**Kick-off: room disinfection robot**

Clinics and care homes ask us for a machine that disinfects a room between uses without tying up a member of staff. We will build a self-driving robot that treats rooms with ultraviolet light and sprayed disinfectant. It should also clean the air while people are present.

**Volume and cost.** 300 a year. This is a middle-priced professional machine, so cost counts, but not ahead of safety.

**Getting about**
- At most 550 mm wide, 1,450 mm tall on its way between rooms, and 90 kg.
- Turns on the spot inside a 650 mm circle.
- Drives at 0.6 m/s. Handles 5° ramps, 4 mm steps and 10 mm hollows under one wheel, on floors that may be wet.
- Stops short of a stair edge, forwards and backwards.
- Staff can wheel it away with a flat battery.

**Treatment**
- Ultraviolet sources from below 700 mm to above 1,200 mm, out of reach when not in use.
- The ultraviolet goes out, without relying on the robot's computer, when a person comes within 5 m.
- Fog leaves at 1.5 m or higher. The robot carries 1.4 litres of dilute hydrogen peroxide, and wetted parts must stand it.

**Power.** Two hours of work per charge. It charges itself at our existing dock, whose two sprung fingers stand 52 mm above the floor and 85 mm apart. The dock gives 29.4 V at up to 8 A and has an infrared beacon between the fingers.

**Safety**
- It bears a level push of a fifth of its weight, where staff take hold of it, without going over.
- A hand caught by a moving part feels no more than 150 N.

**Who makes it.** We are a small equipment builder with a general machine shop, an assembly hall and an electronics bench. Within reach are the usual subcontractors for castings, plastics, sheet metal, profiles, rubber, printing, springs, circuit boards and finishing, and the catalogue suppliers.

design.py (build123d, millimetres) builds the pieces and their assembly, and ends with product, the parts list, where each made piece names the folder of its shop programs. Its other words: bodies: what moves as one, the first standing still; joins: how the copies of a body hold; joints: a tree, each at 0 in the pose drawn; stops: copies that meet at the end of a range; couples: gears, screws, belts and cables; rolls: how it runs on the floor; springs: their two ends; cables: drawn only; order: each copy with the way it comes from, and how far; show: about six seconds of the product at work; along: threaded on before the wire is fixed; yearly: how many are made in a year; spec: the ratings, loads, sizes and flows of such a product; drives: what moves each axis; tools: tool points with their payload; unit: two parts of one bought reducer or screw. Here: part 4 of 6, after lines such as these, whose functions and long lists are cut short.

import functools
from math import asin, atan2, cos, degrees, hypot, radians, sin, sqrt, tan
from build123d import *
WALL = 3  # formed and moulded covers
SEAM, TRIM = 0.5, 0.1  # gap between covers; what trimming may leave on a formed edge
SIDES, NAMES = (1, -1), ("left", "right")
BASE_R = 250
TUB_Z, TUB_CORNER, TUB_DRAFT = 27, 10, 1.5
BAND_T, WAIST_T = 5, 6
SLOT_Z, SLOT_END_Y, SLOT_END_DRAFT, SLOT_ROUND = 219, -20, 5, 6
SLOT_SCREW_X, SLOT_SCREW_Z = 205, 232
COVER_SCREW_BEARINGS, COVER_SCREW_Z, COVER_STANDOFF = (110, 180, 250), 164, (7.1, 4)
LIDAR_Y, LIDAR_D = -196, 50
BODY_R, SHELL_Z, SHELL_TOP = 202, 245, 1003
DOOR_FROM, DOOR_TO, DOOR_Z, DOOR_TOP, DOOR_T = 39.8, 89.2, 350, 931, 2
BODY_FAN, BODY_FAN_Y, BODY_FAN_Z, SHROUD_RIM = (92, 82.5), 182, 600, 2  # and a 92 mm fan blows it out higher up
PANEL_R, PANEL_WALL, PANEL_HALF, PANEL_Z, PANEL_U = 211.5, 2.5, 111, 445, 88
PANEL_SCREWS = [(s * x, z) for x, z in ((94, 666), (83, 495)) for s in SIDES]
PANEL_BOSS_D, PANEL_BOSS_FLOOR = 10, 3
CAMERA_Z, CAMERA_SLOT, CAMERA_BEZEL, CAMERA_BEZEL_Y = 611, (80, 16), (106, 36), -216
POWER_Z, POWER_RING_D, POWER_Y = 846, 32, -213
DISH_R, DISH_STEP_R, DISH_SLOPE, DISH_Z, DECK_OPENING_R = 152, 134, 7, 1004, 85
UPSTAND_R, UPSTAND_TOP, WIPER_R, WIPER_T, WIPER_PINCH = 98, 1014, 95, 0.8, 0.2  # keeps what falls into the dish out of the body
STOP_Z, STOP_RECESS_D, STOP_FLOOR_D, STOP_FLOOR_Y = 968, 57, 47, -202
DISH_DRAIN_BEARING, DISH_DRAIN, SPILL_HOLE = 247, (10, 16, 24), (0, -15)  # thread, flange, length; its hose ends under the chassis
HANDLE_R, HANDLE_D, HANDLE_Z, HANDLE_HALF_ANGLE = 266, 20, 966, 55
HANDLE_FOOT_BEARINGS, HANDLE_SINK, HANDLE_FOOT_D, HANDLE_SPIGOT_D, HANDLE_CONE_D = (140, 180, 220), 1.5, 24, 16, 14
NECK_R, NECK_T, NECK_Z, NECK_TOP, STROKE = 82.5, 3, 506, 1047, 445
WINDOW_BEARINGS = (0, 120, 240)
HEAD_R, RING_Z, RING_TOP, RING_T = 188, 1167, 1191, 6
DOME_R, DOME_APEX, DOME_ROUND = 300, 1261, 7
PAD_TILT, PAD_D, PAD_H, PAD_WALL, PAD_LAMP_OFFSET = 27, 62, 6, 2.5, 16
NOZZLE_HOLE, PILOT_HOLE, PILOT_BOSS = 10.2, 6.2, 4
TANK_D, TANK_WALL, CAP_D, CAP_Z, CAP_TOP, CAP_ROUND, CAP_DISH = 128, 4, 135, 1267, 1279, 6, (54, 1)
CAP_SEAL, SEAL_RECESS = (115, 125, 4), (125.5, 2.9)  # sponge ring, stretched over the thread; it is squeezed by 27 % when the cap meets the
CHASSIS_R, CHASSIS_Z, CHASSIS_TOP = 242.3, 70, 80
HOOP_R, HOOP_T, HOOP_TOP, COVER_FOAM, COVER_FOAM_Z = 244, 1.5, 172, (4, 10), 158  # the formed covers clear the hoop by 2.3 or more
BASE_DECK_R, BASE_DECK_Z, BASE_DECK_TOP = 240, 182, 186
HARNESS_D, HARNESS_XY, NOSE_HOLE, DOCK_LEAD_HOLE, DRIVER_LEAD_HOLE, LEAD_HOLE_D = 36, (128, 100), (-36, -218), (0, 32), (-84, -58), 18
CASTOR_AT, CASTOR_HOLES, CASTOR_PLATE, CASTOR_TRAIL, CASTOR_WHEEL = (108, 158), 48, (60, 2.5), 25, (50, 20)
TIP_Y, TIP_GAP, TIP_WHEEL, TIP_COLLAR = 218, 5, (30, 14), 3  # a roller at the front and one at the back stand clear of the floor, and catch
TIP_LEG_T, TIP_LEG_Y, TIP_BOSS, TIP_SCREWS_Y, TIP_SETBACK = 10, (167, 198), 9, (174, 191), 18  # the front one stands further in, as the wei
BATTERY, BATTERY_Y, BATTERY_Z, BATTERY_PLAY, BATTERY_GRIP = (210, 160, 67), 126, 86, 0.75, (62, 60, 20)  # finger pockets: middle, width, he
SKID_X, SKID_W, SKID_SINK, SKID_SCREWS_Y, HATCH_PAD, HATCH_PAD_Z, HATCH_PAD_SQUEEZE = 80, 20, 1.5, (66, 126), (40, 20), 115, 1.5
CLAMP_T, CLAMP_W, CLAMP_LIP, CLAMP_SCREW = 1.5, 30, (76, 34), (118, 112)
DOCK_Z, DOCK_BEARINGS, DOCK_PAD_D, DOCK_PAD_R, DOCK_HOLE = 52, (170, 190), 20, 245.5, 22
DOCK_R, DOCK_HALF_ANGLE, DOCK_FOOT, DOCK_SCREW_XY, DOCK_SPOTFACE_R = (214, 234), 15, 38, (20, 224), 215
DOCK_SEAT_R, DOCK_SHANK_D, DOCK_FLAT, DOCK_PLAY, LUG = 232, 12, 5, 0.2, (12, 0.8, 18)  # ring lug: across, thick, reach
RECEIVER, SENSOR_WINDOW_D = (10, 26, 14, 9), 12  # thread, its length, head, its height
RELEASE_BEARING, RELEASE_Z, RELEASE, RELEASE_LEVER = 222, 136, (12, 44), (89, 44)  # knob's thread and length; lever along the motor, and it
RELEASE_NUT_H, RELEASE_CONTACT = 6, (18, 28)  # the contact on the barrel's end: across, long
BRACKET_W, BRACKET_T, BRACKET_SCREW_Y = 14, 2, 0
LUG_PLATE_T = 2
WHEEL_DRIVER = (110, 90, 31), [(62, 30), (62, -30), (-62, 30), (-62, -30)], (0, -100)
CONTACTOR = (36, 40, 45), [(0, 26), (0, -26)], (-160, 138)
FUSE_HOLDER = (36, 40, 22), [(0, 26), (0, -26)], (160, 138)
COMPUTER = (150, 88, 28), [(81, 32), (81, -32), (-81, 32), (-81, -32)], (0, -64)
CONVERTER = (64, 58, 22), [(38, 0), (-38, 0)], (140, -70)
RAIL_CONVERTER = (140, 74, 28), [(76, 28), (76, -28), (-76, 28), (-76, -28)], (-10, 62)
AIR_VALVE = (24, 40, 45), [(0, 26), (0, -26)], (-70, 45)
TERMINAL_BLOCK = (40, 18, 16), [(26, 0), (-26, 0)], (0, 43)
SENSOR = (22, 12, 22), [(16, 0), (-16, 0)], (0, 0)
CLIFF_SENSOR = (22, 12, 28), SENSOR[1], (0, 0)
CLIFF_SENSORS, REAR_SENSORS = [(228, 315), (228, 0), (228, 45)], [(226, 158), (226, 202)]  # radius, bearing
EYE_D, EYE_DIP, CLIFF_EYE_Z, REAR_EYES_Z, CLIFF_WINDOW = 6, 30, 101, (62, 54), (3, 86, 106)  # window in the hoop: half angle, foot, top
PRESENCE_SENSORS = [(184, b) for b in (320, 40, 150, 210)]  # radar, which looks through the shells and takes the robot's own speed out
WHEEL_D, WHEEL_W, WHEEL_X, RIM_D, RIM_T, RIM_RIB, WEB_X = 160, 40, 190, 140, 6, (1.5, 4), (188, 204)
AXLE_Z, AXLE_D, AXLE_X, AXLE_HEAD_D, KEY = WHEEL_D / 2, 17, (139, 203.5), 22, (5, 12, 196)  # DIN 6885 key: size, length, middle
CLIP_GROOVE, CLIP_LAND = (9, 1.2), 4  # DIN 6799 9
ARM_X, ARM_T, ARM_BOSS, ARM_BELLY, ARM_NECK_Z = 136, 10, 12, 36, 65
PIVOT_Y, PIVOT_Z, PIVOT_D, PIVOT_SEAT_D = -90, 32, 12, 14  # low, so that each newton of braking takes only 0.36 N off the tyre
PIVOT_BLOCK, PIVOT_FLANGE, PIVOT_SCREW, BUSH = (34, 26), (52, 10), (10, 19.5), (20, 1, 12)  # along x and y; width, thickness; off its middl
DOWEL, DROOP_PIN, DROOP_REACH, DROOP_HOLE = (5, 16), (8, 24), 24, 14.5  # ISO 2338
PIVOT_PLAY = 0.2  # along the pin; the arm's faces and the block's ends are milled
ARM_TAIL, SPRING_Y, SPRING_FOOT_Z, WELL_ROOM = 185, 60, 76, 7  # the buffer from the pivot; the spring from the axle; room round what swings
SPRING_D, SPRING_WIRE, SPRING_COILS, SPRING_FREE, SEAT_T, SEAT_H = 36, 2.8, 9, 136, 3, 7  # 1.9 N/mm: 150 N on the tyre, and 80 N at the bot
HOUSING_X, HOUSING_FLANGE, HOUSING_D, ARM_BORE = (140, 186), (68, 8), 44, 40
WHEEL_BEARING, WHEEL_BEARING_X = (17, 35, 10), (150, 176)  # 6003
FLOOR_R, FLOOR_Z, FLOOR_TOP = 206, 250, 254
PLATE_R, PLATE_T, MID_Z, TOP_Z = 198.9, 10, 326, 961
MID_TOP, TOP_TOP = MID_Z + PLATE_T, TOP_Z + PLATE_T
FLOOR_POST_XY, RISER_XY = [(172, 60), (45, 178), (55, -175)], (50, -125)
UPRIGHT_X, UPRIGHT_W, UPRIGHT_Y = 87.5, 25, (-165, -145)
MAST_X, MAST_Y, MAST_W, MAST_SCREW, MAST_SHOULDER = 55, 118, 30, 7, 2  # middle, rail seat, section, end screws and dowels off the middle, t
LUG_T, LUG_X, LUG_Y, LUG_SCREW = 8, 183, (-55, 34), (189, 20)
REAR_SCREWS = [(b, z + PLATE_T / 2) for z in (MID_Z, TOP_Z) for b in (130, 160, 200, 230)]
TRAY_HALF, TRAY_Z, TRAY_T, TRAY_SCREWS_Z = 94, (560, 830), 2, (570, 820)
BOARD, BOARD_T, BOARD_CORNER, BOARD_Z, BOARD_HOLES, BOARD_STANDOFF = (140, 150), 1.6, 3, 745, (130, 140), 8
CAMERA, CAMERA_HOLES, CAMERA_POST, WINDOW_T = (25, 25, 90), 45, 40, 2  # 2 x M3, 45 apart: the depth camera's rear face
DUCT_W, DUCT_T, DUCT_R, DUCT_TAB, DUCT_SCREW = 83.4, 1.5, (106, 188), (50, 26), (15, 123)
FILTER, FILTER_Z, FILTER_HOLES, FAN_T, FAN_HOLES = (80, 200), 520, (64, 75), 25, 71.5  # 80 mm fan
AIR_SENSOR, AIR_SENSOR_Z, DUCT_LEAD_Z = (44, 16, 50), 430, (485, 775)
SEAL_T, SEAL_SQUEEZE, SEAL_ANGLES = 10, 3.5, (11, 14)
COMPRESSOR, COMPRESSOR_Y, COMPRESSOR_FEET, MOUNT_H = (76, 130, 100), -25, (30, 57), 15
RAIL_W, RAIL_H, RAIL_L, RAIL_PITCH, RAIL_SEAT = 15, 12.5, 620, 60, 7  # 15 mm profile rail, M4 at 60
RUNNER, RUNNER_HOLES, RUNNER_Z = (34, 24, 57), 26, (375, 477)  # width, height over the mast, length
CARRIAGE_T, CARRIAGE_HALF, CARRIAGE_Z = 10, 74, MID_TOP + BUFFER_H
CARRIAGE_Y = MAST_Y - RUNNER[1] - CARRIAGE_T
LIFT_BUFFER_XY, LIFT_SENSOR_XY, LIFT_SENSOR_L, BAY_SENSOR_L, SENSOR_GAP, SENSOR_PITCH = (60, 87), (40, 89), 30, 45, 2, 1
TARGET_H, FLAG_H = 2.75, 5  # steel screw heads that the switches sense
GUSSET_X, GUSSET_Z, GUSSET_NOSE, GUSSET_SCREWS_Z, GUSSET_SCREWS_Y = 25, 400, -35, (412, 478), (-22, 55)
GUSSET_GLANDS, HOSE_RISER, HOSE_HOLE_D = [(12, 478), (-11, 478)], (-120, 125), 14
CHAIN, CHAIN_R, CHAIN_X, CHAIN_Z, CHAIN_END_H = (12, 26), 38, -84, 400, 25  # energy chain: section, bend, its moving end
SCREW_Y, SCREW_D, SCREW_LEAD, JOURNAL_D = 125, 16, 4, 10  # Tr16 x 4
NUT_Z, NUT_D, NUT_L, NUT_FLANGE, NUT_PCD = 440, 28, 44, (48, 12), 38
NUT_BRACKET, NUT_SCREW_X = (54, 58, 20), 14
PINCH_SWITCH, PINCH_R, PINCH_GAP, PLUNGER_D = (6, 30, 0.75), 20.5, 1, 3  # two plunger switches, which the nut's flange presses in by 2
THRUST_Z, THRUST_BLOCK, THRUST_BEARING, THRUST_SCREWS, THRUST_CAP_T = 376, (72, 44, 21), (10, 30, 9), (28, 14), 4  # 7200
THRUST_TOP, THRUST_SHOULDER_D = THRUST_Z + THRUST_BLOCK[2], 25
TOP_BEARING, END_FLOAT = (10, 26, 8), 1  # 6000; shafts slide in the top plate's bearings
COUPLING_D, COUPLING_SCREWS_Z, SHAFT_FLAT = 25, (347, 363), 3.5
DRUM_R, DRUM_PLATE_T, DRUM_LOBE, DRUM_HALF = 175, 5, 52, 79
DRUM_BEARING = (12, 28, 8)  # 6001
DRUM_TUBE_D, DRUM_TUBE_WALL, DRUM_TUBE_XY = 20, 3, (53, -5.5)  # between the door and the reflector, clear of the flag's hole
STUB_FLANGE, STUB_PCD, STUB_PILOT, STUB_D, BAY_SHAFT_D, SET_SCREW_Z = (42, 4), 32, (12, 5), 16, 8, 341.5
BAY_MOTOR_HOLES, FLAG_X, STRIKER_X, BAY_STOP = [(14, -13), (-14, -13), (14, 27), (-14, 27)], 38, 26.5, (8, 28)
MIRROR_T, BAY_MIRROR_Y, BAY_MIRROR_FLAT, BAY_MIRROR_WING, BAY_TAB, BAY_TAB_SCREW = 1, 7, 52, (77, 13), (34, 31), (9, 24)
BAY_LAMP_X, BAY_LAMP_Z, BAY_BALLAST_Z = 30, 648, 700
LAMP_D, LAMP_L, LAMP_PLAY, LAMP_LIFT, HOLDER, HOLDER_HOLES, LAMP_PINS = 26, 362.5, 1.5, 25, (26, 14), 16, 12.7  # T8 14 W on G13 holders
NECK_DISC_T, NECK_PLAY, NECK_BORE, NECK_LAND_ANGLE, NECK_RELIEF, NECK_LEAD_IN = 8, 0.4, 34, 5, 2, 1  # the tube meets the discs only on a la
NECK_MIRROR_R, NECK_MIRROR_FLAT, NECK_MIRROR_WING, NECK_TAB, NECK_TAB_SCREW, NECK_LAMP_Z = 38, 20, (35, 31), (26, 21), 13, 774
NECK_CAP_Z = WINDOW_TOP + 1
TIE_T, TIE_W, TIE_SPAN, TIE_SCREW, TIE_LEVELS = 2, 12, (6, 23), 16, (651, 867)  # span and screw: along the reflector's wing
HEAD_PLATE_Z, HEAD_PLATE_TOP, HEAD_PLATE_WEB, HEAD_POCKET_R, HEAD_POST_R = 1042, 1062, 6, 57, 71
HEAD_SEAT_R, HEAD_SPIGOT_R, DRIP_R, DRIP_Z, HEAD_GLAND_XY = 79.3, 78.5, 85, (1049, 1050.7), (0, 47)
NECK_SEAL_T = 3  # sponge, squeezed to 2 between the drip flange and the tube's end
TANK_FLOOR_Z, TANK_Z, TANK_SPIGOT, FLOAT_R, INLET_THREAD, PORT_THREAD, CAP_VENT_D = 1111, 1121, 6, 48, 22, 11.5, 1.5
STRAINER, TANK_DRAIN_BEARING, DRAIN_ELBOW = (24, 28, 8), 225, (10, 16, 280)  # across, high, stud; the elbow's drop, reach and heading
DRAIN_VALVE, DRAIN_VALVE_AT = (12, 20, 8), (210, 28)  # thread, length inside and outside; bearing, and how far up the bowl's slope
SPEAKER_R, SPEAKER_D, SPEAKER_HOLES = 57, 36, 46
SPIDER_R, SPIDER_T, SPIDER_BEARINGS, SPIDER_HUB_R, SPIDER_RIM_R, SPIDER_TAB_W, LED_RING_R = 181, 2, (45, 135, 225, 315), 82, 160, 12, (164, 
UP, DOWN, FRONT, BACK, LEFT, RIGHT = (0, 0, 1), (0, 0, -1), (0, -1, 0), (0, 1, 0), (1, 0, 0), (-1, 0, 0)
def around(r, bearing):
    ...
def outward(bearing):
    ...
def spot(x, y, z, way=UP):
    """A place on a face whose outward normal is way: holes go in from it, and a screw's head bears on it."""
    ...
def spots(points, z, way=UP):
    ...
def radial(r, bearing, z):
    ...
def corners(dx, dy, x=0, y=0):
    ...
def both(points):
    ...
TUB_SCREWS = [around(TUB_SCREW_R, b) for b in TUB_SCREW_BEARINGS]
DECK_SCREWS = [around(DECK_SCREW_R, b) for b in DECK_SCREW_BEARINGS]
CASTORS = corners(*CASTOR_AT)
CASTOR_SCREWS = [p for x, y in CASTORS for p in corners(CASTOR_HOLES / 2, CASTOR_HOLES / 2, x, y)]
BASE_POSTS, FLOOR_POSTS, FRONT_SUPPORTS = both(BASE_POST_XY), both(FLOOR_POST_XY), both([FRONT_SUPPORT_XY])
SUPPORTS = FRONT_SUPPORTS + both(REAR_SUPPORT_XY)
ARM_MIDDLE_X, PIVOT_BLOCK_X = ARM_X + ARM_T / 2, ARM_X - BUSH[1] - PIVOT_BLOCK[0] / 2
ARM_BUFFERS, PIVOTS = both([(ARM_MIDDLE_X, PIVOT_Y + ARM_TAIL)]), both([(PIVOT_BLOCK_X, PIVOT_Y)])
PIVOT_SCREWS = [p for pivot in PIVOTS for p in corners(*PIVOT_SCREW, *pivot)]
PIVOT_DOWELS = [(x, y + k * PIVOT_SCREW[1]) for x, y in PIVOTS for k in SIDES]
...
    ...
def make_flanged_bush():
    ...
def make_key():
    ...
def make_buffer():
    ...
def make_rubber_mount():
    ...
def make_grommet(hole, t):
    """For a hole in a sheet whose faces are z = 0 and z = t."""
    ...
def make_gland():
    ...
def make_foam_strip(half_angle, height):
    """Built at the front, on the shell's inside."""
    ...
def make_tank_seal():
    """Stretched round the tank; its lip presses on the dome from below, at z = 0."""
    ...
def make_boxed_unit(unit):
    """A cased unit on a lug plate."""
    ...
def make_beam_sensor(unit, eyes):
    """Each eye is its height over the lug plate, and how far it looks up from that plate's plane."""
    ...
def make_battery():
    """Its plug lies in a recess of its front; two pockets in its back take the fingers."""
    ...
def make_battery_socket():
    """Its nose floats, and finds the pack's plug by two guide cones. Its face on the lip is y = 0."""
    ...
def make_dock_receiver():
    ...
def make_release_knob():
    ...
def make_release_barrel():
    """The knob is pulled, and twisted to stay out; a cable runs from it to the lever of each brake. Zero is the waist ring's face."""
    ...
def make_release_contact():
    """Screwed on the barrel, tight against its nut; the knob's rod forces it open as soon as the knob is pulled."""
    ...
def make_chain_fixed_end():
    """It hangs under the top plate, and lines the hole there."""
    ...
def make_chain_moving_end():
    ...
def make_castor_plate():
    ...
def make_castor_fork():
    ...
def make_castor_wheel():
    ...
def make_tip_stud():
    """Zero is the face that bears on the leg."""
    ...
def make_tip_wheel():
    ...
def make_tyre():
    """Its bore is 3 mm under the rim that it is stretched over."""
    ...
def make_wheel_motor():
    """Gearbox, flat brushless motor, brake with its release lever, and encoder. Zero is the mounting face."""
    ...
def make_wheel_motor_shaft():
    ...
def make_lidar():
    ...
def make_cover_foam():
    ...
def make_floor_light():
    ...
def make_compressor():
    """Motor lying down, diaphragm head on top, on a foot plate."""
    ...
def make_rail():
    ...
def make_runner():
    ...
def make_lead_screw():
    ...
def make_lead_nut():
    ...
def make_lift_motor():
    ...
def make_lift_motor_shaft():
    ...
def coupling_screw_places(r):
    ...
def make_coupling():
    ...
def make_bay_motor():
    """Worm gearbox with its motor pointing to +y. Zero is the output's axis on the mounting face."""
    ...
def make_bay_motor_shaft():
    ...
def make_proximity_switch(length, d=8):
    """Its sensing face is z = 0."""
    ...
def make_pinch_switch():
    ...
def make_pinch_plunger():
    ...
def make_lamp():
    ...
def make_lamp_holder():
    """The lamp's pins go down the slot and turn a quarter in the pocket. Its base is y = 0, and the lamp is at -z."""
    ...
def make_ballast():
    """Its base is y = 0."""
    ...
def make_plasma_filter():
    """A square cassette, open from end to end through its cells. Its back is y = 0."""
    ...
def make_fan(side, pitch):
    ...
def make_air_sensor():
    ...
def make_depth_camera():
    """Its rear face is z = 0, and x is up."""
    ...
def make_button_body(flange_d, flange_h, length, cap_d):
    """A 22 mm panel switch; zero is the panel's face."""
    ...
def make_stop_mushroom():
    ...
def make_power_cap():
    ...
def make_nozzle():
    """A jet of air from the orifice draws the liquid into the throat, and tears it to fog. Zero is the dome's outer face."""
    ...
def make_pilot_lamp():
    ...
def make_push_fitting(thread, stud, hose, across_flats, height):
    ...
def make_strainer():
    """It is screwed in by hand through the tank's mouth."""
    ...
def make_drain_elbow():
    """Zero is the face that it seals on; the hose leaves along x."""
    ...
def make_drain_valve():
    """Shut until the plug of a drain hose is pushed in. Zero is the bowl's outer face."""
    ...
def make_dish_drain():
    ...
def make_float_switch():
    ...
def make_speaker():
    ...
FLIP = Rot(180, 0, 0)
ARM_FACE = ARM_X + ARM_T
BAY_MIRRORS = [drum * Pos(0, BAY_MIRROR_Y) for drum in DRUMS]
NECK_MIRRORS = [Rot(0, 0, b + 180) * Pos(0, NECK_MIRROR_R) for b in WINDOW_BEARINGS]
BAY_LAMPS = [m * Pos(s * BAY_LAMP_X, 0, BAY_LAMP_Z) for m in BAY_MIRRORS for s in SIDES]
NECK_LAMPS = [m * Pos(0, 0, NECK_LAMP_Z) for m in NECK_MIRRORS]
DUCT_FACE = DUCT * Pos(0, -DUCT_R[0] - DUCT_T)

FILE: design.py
BRACKET_FACE = WALL * (cos(radians(SLOT_END_DRAFT)) + sin(radians(SLOT_END_DRAFT))) + BRACKET_T
LIFT_AXIS = Pos(0, SCREW_Y)
BOARD_Y = UPRIGHT_Y[1] + TRAY_T - BOARD_STANDOFF
STOP_FACE, POWER_FACE = spot(0, STOP_FLOOR_Y, STOP_Z, FRONT), spot(0, POWER_Y, POWER_Z, FRONT)
WHEEL_BEARINGS = [across(s, x) for s in SIDES for x in WHEEL_BEARING_X]
THRUST_BEARINGS = [LIFT_AXIS * Pos(0, 0, THRUST_TOP - k * THRUST_BEARING[2]) for k in (2, 1)]
LOWER_BEARINGS, UPPER_BEARINGS = spots(DRUM_AXES, MID_TOP - DRUM_BEARING[2]), spots(DRUM_AXES, TOP_Z)
RELEASE_FACE, NUT_FACE = radial(HOOP_R + WAIST_T, RELEASE_BEARING, RELEASE_Z), LIFT_AXIS * Pos(0, 0, NUT_Z)
RELEASE_SEAT = RELEASE_FACE * Pos(0, 0, -WAIST_T - HOOP_T - 0.2)
TIP_FACES = [end * spot(TIP_LEG_X - TIP_LEG_T / 2, TIP_Y, TIP_Z, RIGHT) for end in TIP_ENDS]
BODY_FAN_FACE, DRAIN_VALVE_FACE = spot(0, BODY_FAN_Y, BODY_FAN_Z, FRONT), drain_valve_place()
DRAIN_ELBOW_FACE = Location(Plane((*TANK_DRAIN_XY, TANK_FLOOR_Z), x_dir=outward(DRAIN_ELBOW[2]), z_dir=DOWN))
PACK_FRONT, LUG_R = BATTERY_Y - BATTERY[1] / 2, DOCK_SPOTFACE_R - DOCK_PLAY - CLIP_LAND


def each(frames, places):
    return [frame * place for frame in frames for place in places]


def holders(lamps):
    return each(lamps, [Pos(0, 0, LAMP_L / 2), Pos(0, 0, -LAMP_L / 2) * Rot(0, 180, 0)])


def standing(unit, z):
    return [Pos(*unit[2], z)]


def under_dome(r):
    """The dome's inside, at r from a point of its outside and measured from that point."""
    return sqrt((DOME_R - WALL) ** 2 - r ** 2) - DOME_R


PLACES = {
    "Base post": spots(BASE_POSTS, CHASSIS_TOP),
    "Body support": spots(SUPPORTS, BASE_DECK_TOP),
    "Tub standoff": spots(TUB_SCREWS, CHASSIS_Z, DOWN),
    "Castor plate": [Pos(x, y) for x, y in CASTORS],
    "Castor fork": [Pos(x, y) for x, y in CASTORS],
    "Castor wheel": [spot(x, y + CASTOR_TRAIL, CASTOR_WHEEL[0] / 2, LEFT) for x, y in CASTORS],
    "Tip leg": each(TIP_ENDS, [Pos(TIP_LEG_X, 0)]),
    "Tip stud": TIP_FACES,
    "Tip wheel": each(TIP_FACES, [Pos(0, 0, TIP_COLLAR)]),
    "Battery": [Pos(0, BATTERY_Y, BATTERY_Z)],
    "Battery skid": [Pos(s * SKID_X, 0) for s in SIDES],
    "Battery socket": [Pos(0, PACK_FRONT - CLAMP_T)],
    "Hatch nut": each(hatch_screw_places(HOOP_R - HOOP_T), [FLIP]),
    "Hatch pad": [Pos(0, 0, HATCH_PAD_Z)],
    "Chassis grommet": spots([NOSE_HOLE, DOCK_LEAD_HOLE, DRIVER_LEAD_HOLE, SPILL_HOLE], CHASSIS_Z),
    "Deck grommet": spots([NOSE_HOLE, DISH_DRAIN_XY], BASE_DECK_Z),
    "Floor grommet": spots([DISH_DRAIN_XY], FLOOR_Z),
    "Drain grommet": spots([DISH_DRAIN_XY], MID_Z) + spots([DISH_DRAIN_XY], TOP_Z),
    "Cover standoff": cover_screw_places(HOOP_R - HOOP_T),
    "Tub washer": spots(TUB_SCREWS, TUB_Z, DOWN),
    "Tub stud": [tub_stud_place(s) for s in SIDES],
    "Wheel driver": [standing(WHEEL_DRIVER, CHASSIS_Z)[0] * FLIP],
    "Contactor": standing(CONTACTOR, CHASSIS_TOP),
    "Fuse holder": standing(FUSE_HOLDER, CHASSIS_TOP),
    "Computer": standing(COMPUTER, BASE_DECK_TOP),
    "Converter": standing(CONVERTER, BASE_DECK_TOP),
    "Rail converter": standing(RAIL_CONVERTER, BASE_DECK_TOP),
    "Cliff sensor": sensor_places(CLIFF_SENSORS, CHASSIS_TOP),
    "Rear sensor": each(sensor_places(REAR_SENSORS, CHASSIS_Z), [Rot(0, 180, 0)]),
    "Presence sensor": sensor_places(PRESENCE_SENSORS, TOP_TOP),
    "Cover foam": [Pos(0, 0, COVER_FOAM_Z)],
    "Release knob": [RELEASE_FACE],
    "Release barrel": [RELEASE_FACE],
    "Release nut": [RELEASE_SEAT * FLIP],
    "Release contact": [RELEASE_SEAT * Pos(0, 0, -RELEASE_NUT_H - RELEASE_CONTACT[1])],
    "Lidar": [Pos(0, LIDAR_Y, BASE_DECK_TOP)],
    "Floor light": [Pos(0, 0, CHASSIS_Z)],
    "Dock contact": dock_places(DOCK_SEAT_R),
    "Dock clip": each(dock_places(DOCK_SPOTFACE_R - DOCK_PLAY - 0.05), [FLIP]),
    "Dock lug": [place * FLIP * Rot(0, 0, 90 + 90 * s) for s, place in zip(SIDES, dock_places(LUG_R))],
    "Dock washer": each(dock_places(LUG_R - LUG[1]), [FLIP]),
    "Dock receiver": [radial(DOCK_R[1], 180, DOCK_Z)],
    "Receiver nut": [radial(DOCK_SPOTFACE_R, 180, DOCK_Z) * FLIP],
    "Slot bracket": [Pos(s * SLOT_SCREW_X, 0) for s in SIDES],
    "Bracket nut": each(slot_screw_places(), [Pos(0, 0, -BRACKET_FACE) * FLIP]),
    "Arm buffer": spots(ARM_BUFFERS, CHASSIS_Z, DOWN),
    "Swing arm": [Pos(s * ARM_MIDDLE_X, 0) for s in SIDES],
    "Pivot block": [Pos(x, y, CHASSIS_Z) for x, y in PIVOTS],
    "Pivot dowel": spots(PIVOT_DOWELS, CHASSIS_Z - PIVOT_FLANGE[1]),
    "Droop pin": [across(s, ARM_FACE - DROOP_PIN[1], PIVOT_Y, PIVOT_Z + DROOP_REACH) for s in SIDES],
    "Pivot bush": [across(s, PIVOT_BLOCK_X + k * PIVOT_BLOCK[0] / 2, PIVOT_Y, PIVOT_Z, k) for s in SIDES for k in SIDES],
    "Pivot pin": [across(s, ARM_FACE, PIVOT_Y, PIVOT_Z) for s in SIDES],
    "Pivot clip": [across(s, ARM_X - PIVOT_BLOCK[0] - 2 * BUSH[1] - PIVOT_PLAY - CLIP_GROOVE[1] + 0.05, PIVOT_Y, PIVOT_Z) for s in SIDES],
    "Wheel housing": [across(s, ARM_FACE) for s in SIDES],
    "Wheel motor": [across(s, ARM_X) for s in SIDES],
    "Wheel motor shaft": [across(s, ARM_X) for s in SIDES],
    "Axle": [across(s, AXLE_X[0]) for s in SIDES],
    "Axle key": [across(s, AXLE_X[0]) for s in SIDES],
    "Wheel bearing outer": WHEEL_BEARINGS,
    "Wheel bearing inner": WHEEL_BEARINGS,
    "Bearing spacer": [across(s, WHEEL_BEARING_X[0] + WHEEL_BEARING[2]) for s in SIDES],
    "Hub spacer": [across(s, HOUSING_X[1]) for s in SIDES],
    "Wheel hub": [across(s, WHEEL_X - WHEEL_W / 2) for s in SIDES],
    "Tyre": [across(s, WHEEL_X - WHEEL_W / 2) for s in SIDES],
    "Hub washer": [across(s, WEB_X[1]) for s in SIDES],
    "Spring seat": spots(SPRINGS, SPRING_FOOT_Z) + spots(SPRINGS, BASE_DECK_Z, DOWN),
    "Wheel spring": spots(SPRINGS, SPRING_Z[0]),
    "Floor post": spots(FLOOR_POSTS, FLOOR_TOP),
    "Compressor mount": spots(COMPRESSOR_MOUNTS, FLOOR_TOP),
    "Compressor": [Pos(0, COMPRESSOR_Y, FLOOR_TOP + MOUNT_H)],
    "Air valve": standing(AIR_VALVE, FLOOR_TOP),
    "Upright": [Pos(x, y) for x, y in UPRIGHTS],
    "Mast": [Pos(x, y) for x, y in MASTS],
    "Mast dowel": spots(MAST_DOWELS, MID_TOP - DOWEL[1] / 2) + spots(MAST_DOWELS, TOP_Z + DOWEL[1] / 2, DOWN),
    "Rail": [Pos(s * MAST_X, MAST_Y) for s in SIDES],
    "Runner": [Pos(s * MAST_X, MAST_Y, z) for s in SIDES for z in RUNNER_Z],
    "Lift buffer": spots(both([LIFT_BUFFER_XY]), MID_TOP) + spots(both([LIFT_BUFFER_XY]), TOP_Z, DOWN),
    "Lift switch": [spot(*LIFT_SENSOR_XY, CARRIAGE_Z - TARGET_H - SENSOR_GAP, DOWN), spot(*LIFT_SENSOR_XY, NECK_Z + STROKE + TARGET_H + SENSOR_GAP)],
    "Lift motor": [LIFT_AXIS * Pos(0, 0, MID_Z)],
    "Lift motor shaft": [LIFT_AXIS * Pos(0, 0, MID_Z)],
    "Coupling": [LIFT_AXIS],
    "Thrust spacer": spots(corners(*THRUST_SCREWS, 0, SCREW_Y), MID_TOP),
    "Thrust block": [LIFT_AXIS * Pos(0, 0, THRUST_Z)],
    "Thrust cap": [LIFT_AXIS * Pos(0, 0, THRUST_TOP)],
    "Thrust bearing outer": THRUST_BEARINGS,
    "Thrust bearing inner": THRUST_BEARINGS,
    "Thrust nut": [THRUST_BEARINGS[0] * FLIP],
    "Top bearing outer": [LIFT_AXIS * Pos(0, 0, TOP_Z)],
    "Top bearing inner": [LIFT_AXIS * Pos(0, 0, TOP_Z)],
    "Lead screw": [LIFT_AXIS],
    "Lead nut": [NUT_FACE],
    "Lead nut screw": each([NUT_FACE], spots(NUT_SCREWS, 0)),
    "Nut bracket": [NUT_FACE],
    "Pinch switch": each([NUT_FACE], spots(PINCH_SWITCHES, PINCH_GAP)),
    "Pinch plunger": each([NUT_FACE], spots(PINCH_SWITCHES, 0)),
    "Pinch nut": each([NUT_FACE], spots(PINCH_SWITCHES, NUT_BRACKET[2])),
    "Gusset": [Pos(s * GUSSET_X, 0) for s in SIDES],
    "Bay motor": each(DRUMS, [Pos(0, 0, MID_Z)]),
    "Bay motor shaft": each(DRUMS, [Pos(0, 0, MID_Z) * Rot(0, 0, -60)]),
    "Bay switch": spots(BAY_SENSORS, DOOR_TOP + FLAG_H + SENSOR_GAP),
    "Bay stop": spots(BAY_STOPS, TOP_Z, DOWN),
    "Switch nut": spots([LIFT_SENSOR_XY], MID_TOP) + spots([LIFT_SENSOR_XY, *BAY_SENSORS], TOP_TOP),
    "Lower bearing outer": LOWER_BEARINGS,
    "Lower bearing inner": LOWER_BEARINGS,
    "Upper bearing outer": UPPER_BEARINGS,
    "Upper bearing inner": UPPER_BEARINGS,
    "Door": DRUMS,
    "Drum plate": each(DRUMS, [Pos(0, 0, DOOR_Z), Pos(0, 0, DOOR_TOP - DRUM_PLATE_T)]),

    "Drum tube": each(DRUMS, [Pos(*DRUM_TUBE_XY, DOOR_Z + DRUM_PLATE_T)]),
    "Lower stub": each(DRUMS, [Pos(0, 0, DOOR_Z) * Rot(0, 180, 0)]),
    "Upper stub": each(DRUMS, [Pos(0, 0, DOOR_TOP)]),
    "Bay reflector": BAY_MIRRORS,
    "Bay lamp": each(BAY_LAMPS, [Pos(0, LAMP_LIFT)]),
    "Bay lamp holder": holders(BAY_LAMPS),
    "Bay ballast": each(BAY_MIRRORS, [Pos(0, -MIRROR_T, BAY_BALLAST_Z)]),
    "Neck reflector": NECK_MIRRORS,
    "Reflector tie": [Rot(0, 0, b + 60) * Pos(0, 0, z) for z in TIE_LEVELS for b in WINDOW_BEARINGS],
    "Neck lamp": each(NECK_LAMPS, [Pos(0, LAMP_LIFT)]),
    "Neck lamp holder": holders(NECK_LAMPS),
    "Neck ballast": each(NECK_MIRRORS, [Pos(0, -MIRROR_T, NECK_LAMP_Z)]),
    "Reflector nut": each(NECK_MIRRORS, [spot(0, NECK_TAB_SCREW, NECK_Z + NECK_DISC_T + MIRROR_T), spot(0, NECK_TAB_SCREW, NECK_CAP_Z - MIRROR_T, DOWN)]),
    "Head standoff": spots(HEAD_POSTS, NECK_CAP_Z + NECK_DISC_T),
    "Terminal block": standing(TERMINAL_BLOCK, NECK_CAP_Z + NECK_DISC_T),
    "Chain fixed end": [Pos(*CHAIN_FIXED_XY, TOP_Z)],
    "Chain moving end": [Pos(CHAIN_X, CHAIN_Y, CHAIN_Z)],
    "Head gland": [spot(*HEAD_GLAND_XY, HEAD_PLATE_TOP)],
    "Neck gland": [spot(-GUSSET_X - CARRIAGE_T / 2, y, z, RIGHT) for y, z in GUSSET_GLANDS],
    "Riser grommet": spots(both([RISER_XY]), MID_Z) + spots(both([RISER_XY]), TOP_Z),
    "Hose grommet": spots([HOSE_RISER], MID_Z) + spots([HOSE_RISER], TOP_Z),
    "Harness grommet": spots(both([HARNESS_XY]), BASE_DECK_Z) + spots(both([HARNESS_XY]), FLOOR_Z),
    "Duct grommet": each([DUCT], upright_spots([(0, z) for z in DUCT_LEAD_Z], -DUCT_R[0], FRONT)),
    "Air duct": [DUCT],
    "Plasma filter": [DUCT_FACE * Pos(0, 0, FILTER_Z)],
    "Fan baffle": [DUCT * Pos(0, 0, FILTER_Z + FILTER[1])],
    "Fan": [DUCT_FACE * Pos(0, -FILTER[0] / 2, FILTER_Z + FILTER[1] + DUCT_T)],
    "Air sensor": [DUCT_FACE],
    "Fan shroud": [Pos(0, 0, BODY_FAN_Z)],
    "Body fan": [BODY_FAN_FACE],
    "Baffle seal": [DUCT * Pos(0, 0, FILTER_Z + FILTER[1] + DUCT_T / 2)],
    "Duct seal": [DUCT * Rot(0, 0, s * sum(SEAL_ANGLES) / 2) * Pos(0, 0, (MID_TOP + TOP_Z) / 2) for s in SIDES],
    "Board standoff": upright_spots(BOARD_SCREWS, UPRIGHT_Y[1] + TRAY_T, FRONT),
    "Control board": [Location(Plane((0, BOARD_Y, BOARD_Z), x_dir=LEFT, z_dir=FRONT))],
    "Camera standoff": upright_spots(CAMERA_SCREWS, UPRIGHT_Y[1] - CAMERA_POST, BACK),
    "Depth camera": [Location(front_plane(UPRIGHT_Y[1] - CAMERA_POST, CAMERA_Z))],
    "Camera window": [Location(front_plane(CAMERA_BEZEL_Y + PANEL_WALL + WINDOW_T, CAMERA_Z))],
    "Shell lug": [Pos(0, 0, z + LUG_T / 2) * Rot(0, turn, 0) for z in (MID_TOP, TOP_TOP) for turn in (0, 180)],
    "Lug washer": spots(both([LUG_SCREW]), MID_TOP + LUG_T) + spots(both([LUG_SCREW]), TOP_TOP + LUG_T),
    "Power button": [POWER_FACE],
    "Power cap": [POWER_FACE],
    "Stop button": [STOP_FACE],
    "Stop mushroom": [STOP_FACE],
    "Button nut": [face * Pos(0, 0, -WALL) * FLIP for face in (POWER_FACE, STOP_FACE)],
    "Deck standoff": spots(DECK_SCREWS, TOP_TOP),
    "Deck washer": spots(DECK_SCREWS, DISH_Z),
    "Neck wiper": [Pos(0, 0, UPSTAND_TOP)],
    "Dish drain": spots([DISH_DRAIN_XY], DISH_Z),
    "Dish drain nut": spots([DISH_DRAIN_XY], DISH_Z - WALL, DOWN),
    "Neck seal": [Pos(0, 0, DRIP_Z[0] - NECK_SEAL_T)],
    "Strainer": [Pos(0, 0, TANK_Z + TANK_SPIGOT)],
    "Drain elbow": [DRAIN_ELBOW_FACE],
    "Drain valve": [DRAIN_VALVE_FACE],
    "Drain valve nut": [DRAIN_VALVE_FACE * Pos(0, 0, -WALL - 0.25) * FLIP],
    "Handle foot": [radial(PLATE_R, b, HANDLE_Z) for b in HANDLE_FOOT_BEARINGS],
    "Port fitting": port_places(),
    "Air inlet": [spot(0, 0, HEAD_PLATE_TOP, DOWN)],
    "Float switch": [spot(*around(FLOAT_R, 135), TANK_Z + TANK_SPIGOT)],
    "Speaker": [Pos(0, -SPEAKER_R, HEAD_PLATE_TOP)],
    "Spider standoff": spots(SPIDER_POSTS, HEAD_PLATE_TOP),
    "LED ring": [Pos(0, 0, RING_Z + SPIDER_T)],
    "Nozzle pad": pad_places(),
    "Nozzle": pad_places(),
    "Pilot lamp": each(pad_places(), [Pos(PAD_LAMP_OFFSET, 0)]),
    "Nozzle nut": each(pad_places(), [Pos(0, 0, under_dome(10)) * FLIP]),
    "Pilot nut": each(pad_places(), [Pos(PAD_LAMP_OFFSET, 0, -PILOT_BOSS) * FLIP]),
    "Ring nut": each(ring_screw_places(), [Pos(0, 0, -RING_T - 0.1 - SPIDER_T) * FLIP]),
    "Tank seal": [Pos(0, 0, DOME_APEX + under_dome(TANK_D / 2 + 5.5))],
    "Cap seal": [Pos(0, 0, CAP_Z - CAP_SEAL[2])],
}

SCREWS = {  # standard, size, length, places
    "Tip screw": ("ISO7380", 5, 20, spots(TIP_SCREWS, CHASSIS_TOP)),
    "Castor screw": ("ISO7380", 5, 12, spots(CASTOR_SCREWS, CHASSIS_Z - CASTOR_PLATE[1], DOWN)),
    "Post foot screw": ("ISO4762", 6, 20, spots(BASE_POSTS, CHASSIS_Z, DOWN)),
    "Base deck screw": ("ISO4762", 6, 16, spots(BASE_POSTS, BASE_DECK_TOP)),
    "Pivot block screw": ("ISO4762", 6, 20, spots(PIVOT_SCREWS, CHASSIS_Z - PIVOT_FLANGE[1], DOWN)),
    "Gearbox screw": ("ISO4762", 5, 25, each([across(s, ARM_FACE + HOUSING_FLANGE[1]) for s in SIDES], spots(GEARBOX_SCREWS, 0))),
    "Hub screw": ("ISO4762", 8, 16, [across(s, WEB_X[1] + 2) for s in SIDES]),
    "Seat screw": ("ISO4762", 4, 12, each(PLACES["Spring seat"], [Pos(0, 0, SEAT_H)])),
    "Battery screw": ("ISO7380", 5, 10, spots(both([CLAMP_SCREW]), CHASSIS_TOP + CLAMP_T)),
    "Skid screw": ("ISO10642", 4, 14, each(PLACES["Battery skid"], skid_screw_places())),
    "Hatch screw": ("ISO7380", 4, 10, hatch_screw_places(HOOP_R + WAIST_T)),
    "Chassis unit screw": ("ISO4762", 4, 8, spots(screws_of(CONTACTOR) + screws_of(FUSE_HOLDER), CHASSIS_TOP + LUG_PLATE_T)),
    "Driver screw": ("ISO4762", 4, 8, spots(screws_of(WHEEL_DRIVER), CHASSIS_Z - LUG_PLATE_T, DOWN)),
    "Sensor screw": ("ISO4762", 4, 8, spots(sensor_screws(REAR_SENSORS), CHASSIS_Z - LUG_PLATE_T, DOWN) + spots(sensor_screws(CLIFF_SENSORS), CHASSIS_TOP + LUG_PLATE_T)),
    "Presence screw": ("ISO4762", 4, 8, spots(sensor_screws(PRESENCE_SENSORS), TOP_TOP + LUG_PLATE_T)),
    "Socket screw": ("ISO7380", 3, 6, socket_screw_places(PACK_FRONT, BACK)),
    "Deck unit screw": ("ISO4762", 4, 6, spots(screws_of(COMPUTER) + screws_of(CONVERTER) + screws_of(RAIL_CONVERTER) + BRACKET_SCREWS, BASE_DECK_TOP + LUG_PLATE_T)),
    "Lidar screw": ("ISO4762", 4, 6, spots(LIDAR_SCREWS, BASE_DECK_TOP + LUG_PLATE_T)),
    "Dock block screw": ("TAPPING", 4.2, 22, spots(both([DOCK_SCREW_XY]), CHASSIS_TOP)),
    "Dock terminal screw": ("ISO4762", 5, 10, each(PLACES["Dock washer"], [Pos(0, 0, 1)])),
    "Support foot screw": ("ISO4762", 8, 20, spots(SUPPORTS, BASE_DECK_Z, DOWN)),
    "Support screw": ("ISO4762", 8, 20, spots(SUPPORTS, FLOOR_TOP)),
    "Tub screw": ("ISO4762", 5, 10, each(PLACES["Tub washer"], [Pos(0, 0, 1.2)])),
    "Slot screw": ("ISO7380", 4, 8, slot_screw_places()),
    "Cover screw": ("ISO7380", 4, 8, cover_screw_places(BASE_R - 0.25)),
    "Floor post screw": ("ISO4762", 6, 16, spots(FLOOR_POSTS, FLOOR_Z, DOWN)),
    "Mid plate screw": ("ISO4762", 6, 20, spots(FLOOR_POSTS, MID_TOP)),
    "Compressor screw": ("ISO4762", 4, 8, spots(COMPRESSOR_MOUNTS, FLOOR_TOP + MOUNT_H + 3)),
    "Valve screw": ("ISO4762", 4, 6, spots(screws_of(AIR_VALVE), FLOOR_TOP + LUG_PLATE_T)),
    "Frame foot screw": ("ISO4762", 6, 20, spots(FRAME_SCREWS, MID_Z, DOWN)),
    "Top plate screw": ("ISO4762", 6, 20, spots(FRAME_SCREWS, TOP_TOP)),
    "Rail screw": ("ISO4762", 4, 16, upright_spots([(s * MAST_X, z) for s in SIDES for z in RAIL_HOLES_Z], MAST_Y - RAIL_SEAT, FRONT)),
    "Lift motor screw": ("ISO4017", 4, 16, each([LIFT_AXIS], spots(LIFT_MOTOR_SCREWS, MID_TOP))),
    "Coupling screw": ("ISO4026", 4, 8, each([LIFT_AXIS], coupling_screw_places(SHAFT_FLAT + 8))),
    "Thrust screw": ("ISO4762", 5, 75, spots(corners(*THRUST_SCREWS, 0, SCREW_Y), THRUST_TOP + THRUST_CAP_T)),
    "Runner screw": ("ISO4762", 4, 14, upright_spots(RUNNER_SCREWS, CARRIAGE_Y, FRONT)),
    "Target screw": ("ISO7380", 5, 6, target_places()),
    "Gusset screw": ("ISO4762", 5, 20, upright_spots(GUSSET_SCREWS, CARRIAGE_Y + CARRIAGE_T, BACK)),
    "Nut bracket screw": ("ISO4762", 5, 20, upright_spots(NUT_BRACKET_SCREWS, CARRIAGE_Y, FRONT)),
    "Chain screw": ("ISO7380", 4, 10, chain_screw_places(-CARRIAGE_HALF - 3) + spots(CHAIN_FIXED_SCREWS, TOP_Z - 3, DOWN)),
    "Neck foot screw": ("ISO4762", 5, 20, spots(FOOT_SCREWS, NECK_Z + NECK_DISC_T)),
    "Bay motor screw": ("ISO4017", 4, 16, spots(BAY_MOTOR_SCREWS, MID_TOP)),
    "Stub screw": ("ISO4762", 4, 8, each(DRUMS, spots(STUB_SCREWS, DOOR_Z - STUB_FLANGE[1], DOWN) + spots(STUB_SCREWS, DOOR_TOP + STUB_FLANGE[1]))),
    "Stub set screw": ("ISO4026", 4, 6, each(DRUMS, [radial(BAY_SHAFT_D / 2 + 5, -60, SET_SCREW_Z)])),
    "Flag screw": ("ISO4762", 5, 5, [drum * spot(s * FLAG_X, 0, DOOR_TOP) for s, drum in zip(SIDES, DRUMS)]),
    "Striker screw": ("ISO4762", 5, 5, [drum * spot(s * STRIKER_X, 0, DOOR_TOP) for s, drum in zip(SIDES, DRUMS)]),
    "Bay tab screw": ("ISO7380", 4, 6, each(BAY_MIRRORS, spots(both([BAY_TAB_SCREW]), DOOR_Z + DRUM_PLATE_T + MIRROR_T) + spots(both([BAY_TAB_SCREW]), DOOR_TOP - DRUM_PLATE_T - MIRROR_T, DOWN))),
    "Bay holder screw": ("ISO7380", 3, 8, each(BAY_MIRRORS, upright_spots(holder_screw_points((BAY_LAMP_X, -BAY_LAMP_X), BAY_LAMP_Z), -MIRROR_T, FRONT))),
    "Bay ballast screw": ("ISO7380", 3, 6, each(BAY_MIRRORS, upright_spots(ballast_screw_points(BAY_BALLAST_Z), 0, BACK))),
    "Neck holder screw": ("ISO7380", 3, 8, each(NECK_MIRRORS, upright_spots(holder_screw_points((0,), NECK_LAMP_Z), -MIRROR_T, FRONT))),
    "Neck ballast screw": ("ISO7380", 3, 6, each(NECK_MIRRORS, upright_spots(ballast_screw_points(NECK_LAMP_Z), 0, BACK))),
    "Neck tab screw": ("ISO4762", 4, 12, spots(NECK_TAB_SCREWS, NECK_Z, DOWN) + spots(NECK_TAB_SCREWS, NECK_CAP_Z + NECK_DISC_T)),
    "Tie screw": ("ISO7380", 3, 5, each(NECK_MIRRORS, tie_screw_places())),
    "Terminal block screw": ("ISO4762", 4, 8, spots(screws_of(TERMINAL_BLOCK), NECK_CAP_Z + NECK_DISC_T + LUG_PLATE_T)),
    "Neck tube screw": ("ISO10642", 3, 10, neck_screw_places()),
    "Filter screw": ("ISO7380", 4, 10, each(PLACES["Plasma filter"], filter_screw_places(DUCT_W / 2))),
    "Air sensor screw": ("ISO7380", 3, 6, each([DUCT], upright_spots(air_sensor_screw_points(), -DUCT_R[0], BACK))),
    "Fan screw": ("ISO4762", 4, 35, each(PLACES["Fan"], spots(corners(FAN_HOLES / 2, FAN_HOLES / 2), FAN_T))),
    "Body fan screw": ("TAPPING", 4.2, 32, each([BODY_FAN_FACE], spots(corners(BODY_FAN[1] / 2, BODY_FAN[1] / 2), FAN_T))),
    "Duct screw": ("ISO4762", 4, 10, spots(DUCT_SCREWS, MID_TOP + DUCT_T) + spots(DUCT_SCREWS, TOP_Z - DUCT_T, DOWN)),
    "Board screw": ("ISO7380", 3, 6, upright_spots(BOARD_SCREWS, BOARD_Y - BOARD_T, FRONT)),
    "Camera screw": ("ISO7380", 3, 8, upright_spots(CAMERA_SCREWS, UPRIGHT_Y[1] + TRAY_T, BACK)),
    "Tray screw": ("ISO7380", 4, 10, upright_spots(TRAY_SCREWS, UPRIGHT_Y[1] + TRAY_T, BACK)),
    "Lug screw": ("ISO7380", 4, 16, each(PLACES["Lug washer"], [Pos(0, 0, 0.8)])),
    "Peg screw": ("TAPPING", 2.9, 9.5, peg_screw_places()),
    "Panel screw": ("ISO4762", 3, 10, upright_spots(PANEL_SCREWS, UPRIGHT_Y[0] - PANEL_BOSS_FLOOR, FRONT)),
    "Rear shell screw": ("ISO7380", 4, 12, [radial(BODY_R, b, z) for b, z in REAR_SCREWS]),
    "Handle screw": ("ISO10642", 6, 90, handle_screw_places()),
    "Top deck screw": ("ISO7380", 4, 10, each(PLACES["Deck washer"], [Pos(0, 0, 0.8)])),
    "Pad screw": ("TAPPING", 2.2, 13, each(pad_places(), spots(PAD_SCREWS, PAD_H))),
    "Manifold screw": ("TAPPING", 4.2, 19, spots(MANIFOLD_SCREWS, HEAD_PLATE_TOP - HEAD_PLATE_WEB, DOWN)),
    "Speaker screw": ("ISO7380", 3, 8, spots(SPEAKER_SCREWS, HEAD_PLATE_TOP + 2)),
    "Head plate screw": ("ISO4762", 5, 30, spots(HEAD_POSTS, HEAD_PLATE_TOP)),
    "Bowl screw": ("ISO7380", 3, 10, bowl_screw_places()),
    "Spider screw": ("ISO7380", 4, 10, spots(SPIDER_POSTS, RING_Z + SPIDER_T)),
    "Ring screw": ("ISO7380", 3, 10, ring_screw_places()),
}
PLACES.update({name: screw[3] for name, screw in SCREWS.items()})


def copies(name, piece):
    return [place * piece for place in PLACES[name]]


def screws(name):
    return copies(name, make_screw(*SCREWS[name][:3]))


if __name__ == "__main__":
    assembly = Compound(children=[
        Location() * make_chassis_plate(),  # Chassis plate-1
        Location() * make_hoop(),  # Hoop-1
        Location() * make_base_deck(),  # Base deck-1
        *copies("Base post", make_base_post()),  # Base post
        *copies("Body support", make_body_support()),  # Body support
        *copies("Battery skid", make_battery_skid()),  # Battery skid
        Location() * make_battery_clamp(),  # Battery clamp-1
        Location() * make_battery_hatch(),  # Battery hatch-1
        *copies("Hatch pad", make_hatch_pad()),  # Hatch pad
        Location() * make_dock_block(),  # Dock block-1
        *copies("Dock contact", make_dock_contact()),  # Dock contact
        *copies("Slot bracket", make_slot_bracket()),  # Slot bracket
        Location() * make_base_tub(),  # Base tub-1
        Location() * make_dark_band(),  # Dark band-1
        Location() * make_waist_ring(),  # Waist ring-1
        Location() * make_shoulder_cover(),  # Shoulder cover-1
        Location() * make_rear_cover(),  # Rear cover-1
        *copies("Tip leg", make_tip_leg()),  # Tip leg
        *copies("Swing arm", make_swing_arm()),  # Swing arm
        *copies("Pivot block", make_pivot_block()),  # Pivot block
        *copies("Pivot pin", make_pivot_pin()),  # Pivot pin
        *copies("Wheel housing", make_wheel_housing()),  # Wheel housing
        *copies("Axle", make_axle()),  # Axle
        *copies("Bearing spacer", make_bearing_spacer()),  # Bearing spacer
        *copies("Hub spacer", make_hub_spacer()),  # Hub spacer
        *copies("Wheel hub", make_wheel_hub()),  # Wheel hub
        *copies("Spring seat", make_spring_seat()),  # Spring seat
        *copies("Wheel spring", make_wheel_spring()),  # Wheel spring
        Location() * make_body_floor(),  # Body floor-1
        *copies("Floor post", make_floor_post()),  # Floor post
        Location() * make_mid_plate(),  # Mid plate-1
        Location() * make_top_plate(),  # Top plate-1
        *copies("Upright", make_upright()),  # Upright
        *copies("Mast", make_mast()),  # Mast
        Location() * make_board_tray(),  # Board tray-1
        *copies("Control board", make_control_board()),  # Control board
        *copies("Air duct", make_air_duct()),  # Air duct
        *copies("Fan baffle", make_fan_baffle()),  # Fan baffle
        *copies("Fan shroud", make_fan_shroud()),  # Fan shroud
        *copies("Thrust block", make_thrust_block()),  # Thrust block
        *copies("Thrust cap", make_thrust_cap()),  # Thrust cap
        Location() * make_carriage_plate(),  # Carriage plate-1
        *copies("Gusset", make_gusset()),  # Gusset
        *copies("Nut bracket", make_nut_bracket()),  # Nut bracket
        *copies("Door", make_door()),  # Door
        *copies("Drum plate", make_drum_plate()),  # Drum plate
        *copies("Drum tube", make_drum_tube()),  # Drum tube
        *copies("Lower stub", make_lower_stub()),  # Lower stub
        *copies("Upper stub", make_upper_stub()),  # Upper stub
        *copies("Bay reflector", make_bay_reflector()),  # Bay reflector
        Location() * make_neck_foot(),  # Neck foot-1
        Location() * make_neck_cap(),  # Neck cap-1
        *copies("Neck reflector", make_neck_reflector()),  # Neck reflector
        *copies("Reflector tie", make_reflector_tie()),  # Reflector tie
        Location() * make_neck_tube(),  # Neck tube-1
        Location() * make_front_shell(),  # Front shell-1
        *copies("Shell lug", make_shell_lug()),  # Shell lug
        Location() * make_rear_shell(),  # Rear shell-1
        Location() * make_upper_panel(),  # Upper panel-1
        Location() * make_lower_panel(),  # Lower panel-1
        *copies("Camera window", make_camera_window()),  # Camera window
        Location() * make_top_deck(),  # Top deck-1
        Location() * make_brow(),  # Brow-1
        *copies("Neck wiper", make_neck_wiper()),  # Neck wiper
        Location() * make_handle_rail(),  # Handle rail-1
        *copies("Handle foot", make_handle_foot()),  # Handle foot
        Location() * make_head_plate(),  # Head plate-1
        *copies("Neck seal", make_neck_seal()),  # Neck seal

        Location() * make_manifold(),  # Manifold-1
        Location() * make_tank_wall(),  # Tank wall-1
        Location() * make_head_bowl(),  # Head bowl-1
        Location() * make_head_spider(),  # Head spider-1
        Location() * make_light_ring(),  # Light ring-1
        Location() * make_head_dome(),  # Head dome-1
        *copies("Nozzle pad", make_nozzle_pad()),  # Nozzle pad
        Location() * make_filler_cap(),  # Filler cap-1
        *copies("Dock washer", ring(5.3, 10, 1)),  # Dock washer
        *copies("Dock clip", make_e_clip()),  # Dock clip
        *copies("Dock lug", make_ring_lug()),  # Dock lug
        *copies("Dock receiver", make_dock_receiver()),  # Dock receiver
        *copies("Receiver nut", make_nut(RECEIVER[0], 16, 5)),  # Receiver nut
        *copies("Deck washer", ring(4.3, 9, 0.8)),  # Deck washer
        *copies("Hub washer", ring(8.4, 24, 2)),  # Hub washer
        *copies("Tub washer", ring(5.3, 15, 1.2)),  # Tub washer
        *copies("Lug washer", ring(4.3, 9, 0.8)),  # Lug washer
        *copies("Hatch nut", make_clinch_nut(4)),  # Hatch nut
        *copies("Bracket nut", make_clinch_nut(4)),  # Bracket nut
        *copies("Ring nut", make_clinch_nut(3)),  # Ring nut
        *copies("Tub standoff", make_hex_standoff(5, CHASSIS_Z - TUB_Z - WALL)),  # Tub standoff
        *copies("Castor plate", make_castor_plate()),  # Castor plate
        *copies("Castor fork", make_castor_fork()),  # Castor fork
        *copies("Castor wheel", make_castor_wheel()),  # Castor wheel
        *copies("Tip stud", make_tip_stud()),  # Tip stud
        *copies("Tip wheel", make_tip_wheel()),  # Tip wheel
        *copies("Battery", make_battery()),  # Battery
        *copies("Battery socket", make_battery_socket()),  # Battery socket
        *copies("Wheel driver", make_boxed_unit(WHEEL_DRIVER)),  # Wheel driver
        *copies("Contactor", make_boxed_unit(CONTACTOR)),  # Contactor
        *copies("Fuse holder", make_boxed_unit(FUSE_HOLDER)),  # Fuse holder
        *copies("Computer", make_boxed_unit(COMPUTER)),  # Computer
        *copies("Converter", make_boxed_unit(CONVERTER)),  # Converter
        *copies("Rail converter", make_boxed_unit(RAIL_CONVERTER)),  # Rail converter
        *copies("Cliff sensor", make_beam_sensor(CLIFF_SENSOR, [(CLIFF_EYE_Z - CHASSIS_TOP, -EYE_DIP)])),  # Cliff sensor
        *copies("Rear sensor", make_beam_sensor(SENSOR, [(CHASSIS_Z - z, dip) for z, dip in zip(REAR_EYES_Z, (0, EYE_DIP))])),  # Rear sensor
        *copies("Presence sensor", make_boxed_unit(SENSOR)),  # Presence sensor
        *copies("Cover foam", make_cover_foam()),  # Cover foam
        *copies("Cover standoff", ring(4, *COVER_STANDOFF)),  # Cover standoff
        *copies("Release knob", make_release_knob()),  # Release knob
        *copies("Release barrel", make_release_barrel()),  # Release barrel
        *copies("Release nut", make_nut(RELEASE[0], 18, RELEASE_NUT_H)),  # Release nut
        *copies("Release contact", make_release_contact()),  # Release contact
        *copies("Lidar", make_lidar()),  # Lidar
        *copies("Floor light", make_floor_light()),  # Floor light
        Location() * make_bumper_strip(),  # Bumper strip-1
        *copies("Tub stud", make_tub_stud()),  # Tub stud
        *copies("Arm buffer", make_buffer()),  # Arm buffer
        *copies("Lift buffer", make_buffer()),  # Lift buffer
        *copies("Pivot bush", make_flanged_bush()),  # Pivot bush
        *copies("Pivot clip", make_e_clip()),  # Pivot clip
        *copies("Pivot dowel", make_dowel(*DOWEL)),  # Pivot dowel
        *copies("Droop pin", make_dowel(*DROOP_PIN)),  # Droop pin
        *copies("Mast dowel", make_dowel(*DOWEL)),  # Mast dowel
        *copies("Wheel motor", make_wheel_motor()),  # Wheel motor
        *copies("Wheel motor shaft", make_wheel_motor_shaft()),  # Wheel motor shaft
        *copies("Axle key", make_key()),  # Axle key
        *copies("Wheel bearing outer", bearing_ring(WHEEL_BEARING, False)),  # Wheel bearing outer
        *copies("Wheel bearing inner", bearing_ring(WHEEL_BEARING, True)),  # Wheel bearing inner
        *copies("Tyre", make_tyre()),  # Tyre
        *copies("Compressor mount", make_rubber_mount()),  # Compressor mount
        *copies("Compressor", make_compressor()),  # Compressor
        *copies("Air valve", make_boxed_unit(AIR_VALVE)),  # Air valve
        *copies("Rail", make_rail()),  # Rail
        *copies("Runner", make_runner()),  # Runner
        *copies("Lift switch", make_proximity_switch(LIFT_SENSOR_L)),  # Lift switch
        *copies("Bay switch", make_proximity_switch(BAY_SENSOR_L)),  # Bay switch
        *copies("Bay stop", make_bay_stop()),  # Bay stop
        *copies("Switch nut", make_nut(8, 13, 4)),  # Switch nut
        *copies("Terminal block", make_boxed_unit(TERMINAL_BLOCK)),  # Terminal block
        *copies("Chain fixed end", make_chain_fixed_end()),  # Chain fixed end
        *copies("Chain moving end", make_chain_moving_end()),  # Chain moving end
        *copies("Head gland", make_gland()),  # Head gland
        *copies("Neck gland", make_gland()),  # Neck gland
        *copies("Chassis grommet", make_grommet(LEAD_HOLE_D, CHASSIS_TOP - CHASSIS_Z)),  # Chassis grommet
        *copies("Deck grommet", make_grommet(LEAD_HOLE_D, BASE_DECK_TOP - BASE_DECK_Z)),  # Deck grommet
        *copies("Floor grommet", make_grommet(LEAD_HOLE_D, FLOOR_TOP - FLOOR_Z)),  # Floor grommet
        *copies("Drain grommet", make_grommet(LEAD_HOLE_D, PLATE_T)),  # Drain grommet
        *copies("Riser grommet", make_grommet(HARNESS_D, PLATE_T)),  # Riser grommet
        *copies("Hose grommet", make_grommet(HOSE_HOLE_D, PLATE_T)),  # Hose grommet
        *copies("Harness grommet", make_grommet(HARNESS_D, FLOOR_TOP - FLOOR_Z)),  # Harness grommet
        *copies("Duct grommet", make_grommet(LEAD_HOLE_D, DUCT_T)),  # Duct grommet
        *copies("Lift motor", make_lift_motor()),  # Lift motor
        *copies("Lift motor shaft", make_lift_motor_shaft()),  # Lift motor shaft
        *copies("Coupling", make_coupling()),  # Coupling
        *copies("Thrust spacer", ring(5.3, 10, THRUST_Z - MID_TOP)),  # Thrust spacer
        *copies("Thrust bearing outer", bearing_ring(THRUST_BEARING, False)),  # Thrust bearing outer
        *copies("Thrust bearing inner", bearing_ring(THRUST_BEARING, True)),  # Thrust bearing inner
        *copies("Thrust nut", make_nut(10, 16, 8)),  # Thrust nut
        *copies("Top bearing outer", bearing_ring(TOP_BEARING, False)),  # Top bearing outer
        *copies("Top bearing inner", bearing_ring(TOP_BEARING, True)),  # Top bearing inner
        *copies("Lead screw", make_lead_screw()),  # Lead screw
        *copies("Lead nut", make_lead_nut()),  # Lead nut
        *copies("Lead nut screw", make_shoulder_screw()),  # Lead nut screw
        *copies("Pinch switch", make_pinch_switch()),  # Pinch switch
        *copies("Pinch plunger", make_pinch_plunger()),  # Pinch plunger
        *copies("Pinch nut", make_nut(PINCH_SWITCH[0], 10, 3)),  # Pinch nut
        *copies("Bay motor", make_bay_motor()),  # Bay motor
        *copies("Bay motor shaft", make_bay_motor_shaft()),  # Bay motor shaft
        *copies("Lower bearing outer", bearing_ring(DRUM_BEARING, False)),  # Lower bearing outer
        *copies("Lower bearing inner", bearing_ring(DRUM_BEARING, True)),  # Lower bearing inner
        *copies("Upper bearing outer", bearing_ring(DRUM_BEARING, False)),  # Upper bearing outer
        *copies("Upper bearing inner", bearing_ring(DRUM_BEARING, True)),  # Upper bearing inner
        *copies("Bay lamp", make_lamp()),  # Bay lamp
        *copies("Neck lamp", make_lamp()),  # Neck lamp
        *copies("Bay lamp holder", make_lamp_holder()),  # Bay lamp holder
        *copies("Neck lamp holder", make_lamp_holder()),  # Neck lamp holder
        *copies("Bay ballast", make_ballast()),  # Bay ballast
        *copies("Neck ballast", make_ballast()),  # Neck ballast
        *copies("Reflector nut", make_clinch_nut(4)),  # Reflector nut
        *copies("Head standoff", make_hex_standoff(5, HEAD_PLATE_Z - NECK_CAP_Z - NECK_DISC_T)),  # Head standoff
        *copies("Plasma filter", make_plasma_filter()),  # Plasma filter
        *copies("Duct seal", make_foam_strip((SEAL_ANGLES[1] - SEAL_ANGLES[0]) / 2, TOP_Z - MID_TOP - 2 * SEAM)),  # Duct seal
        *copies("Baffle seal", make_foam_strip(SEAL_ANGLES[0], SEAL_T)),  # Baffle seal
        *copies("Fan", make_fan(FILTER[0], FAN_HOLES)),  # Fan
        *copies("Body fan", make_fan(*BODY_FAN)),  # Body fan
        *copies("Air sensor", make_air_sensor()),  # Air sensor
        *copies("Board standoff", ring(3, 4.2, BOARD_STANDOFF)),  # Board standoff
        *copies("Camera standoff", make_hex_standoff(3, CAMERA_POST)),  # Camera standoff
        *copies("Depth camera", make_depth_camera()),  # Depth camera
        *copies("Power button", make_button_body(26, 2.5, 36, 19)),  # Power button
        *copies("Power cap", make_power_cap()),  # Power cap
        *copies("Stop button", make_button_body(29, 7, 46, 18)),  # Stop button
        *copies("Stop mushroom", make_stop_mushroom()),  # Stop mushroom
        *copies("Button nut", make_nut(22, 25, 3)),  # Button nut
        *copies("Deck standoff", make_hex_standoff(4, DISH_Z - WALL - TOP_TOP)),  # Deck standoff
        *copies("Port fitting", make_push_fitting(5, 10, 4, 9, 15)),  # Port fitting
        *copies("Air inlet", make_push_fitting(10, 20, 6, 14, 16)),  # Air inlet
        *copies("Float switch", make_float_switch()),  # Float switch
        *copies("Strainer", make_strainer()),  # Strainer
        *copies("Drain elbow", make_drain_elbow()),  # Drain elbow
        *copies("Drain valve", make_drain_valve()),  # Drain valve
        *copies("Drain valve nut", make_nut(DRAIN_VALVE[0], 18, 6)),  # Drain valve nut
        *copies("Dish drain", make_dish_drain()),  # Dish drain
        *copies("Dish drain nut", make_nut(DISH_DRAIN[0], 16, 5)),  # Dish drain nut
        *copies("Speaker", make_speaker()),  # Speaker
        *copies("Spider standoff", make_hex_standoff(4, RING_Z - HEAD_PLATE_TOP)),  # Spider standoff
        *copies("LED ring", ring(2 * LED_RING_R[0], 2 * LED_RING_R[1], 4)),  # LED ring
        *copies("Nozzle", make_nozzle()),  # Nozzle
        *copies("Nozzle nut", make_nut(10, 16, 5)),  # Nozzle nut
        *copies("Pilot lamp", make_pilot_lamp()),  # Pilot lamp
        *copies("Pilot nut", make_nut(6, 10, 3)),  # Pilot nut
        *copies("Tank seal", make_tank_seal()),  # Tank seal
        *copies("Cap seal", ring(*CAP_SEAL)),  # Cap seal
        *screws("Castor screw"),  # Castor screw
        *screws("Tip screw"),  # Tip screw
        *screws("Cover screw"),  # Cover screw
        *screws("Body fan screw"),  # Body fan screw
        *screws("Post foot screw"),  # Post foot screw
        *screws("Base deck screw"),  # Base deck screw
        *screws("Pivot block screw"),  # Pivot block screw
        *screws("Gearbox screw"),  # Gearbox screw
        *screws("Hub screw"),  # Hub screw
        *screws("Seat screw"),  # Seat screw
        *screws("Battery screw"),  # Battery screw
        *screws("Skid screw"),  # Skid screw
        *screws("Hatch screw"),  # Hatch screw
        *screws("Chassis unit screw"),  # Chassis unit screw
        *screws("Driver screw"),  # Driver screw
        *screws("Sensor screw"),  # Sensor screw
        *screws("Presence screw"),  # Presence screw
        *screws("Socket screw"),  # Socket screw
        *screws("Deck unit screw"),  # Deck unit screw
        *screws("Lidar screw"),  # Lidar screw
        *screws("Dock block screw"),  # Dock block screw
        *screws("Dock terminal screw"),  # Dock terminal screw
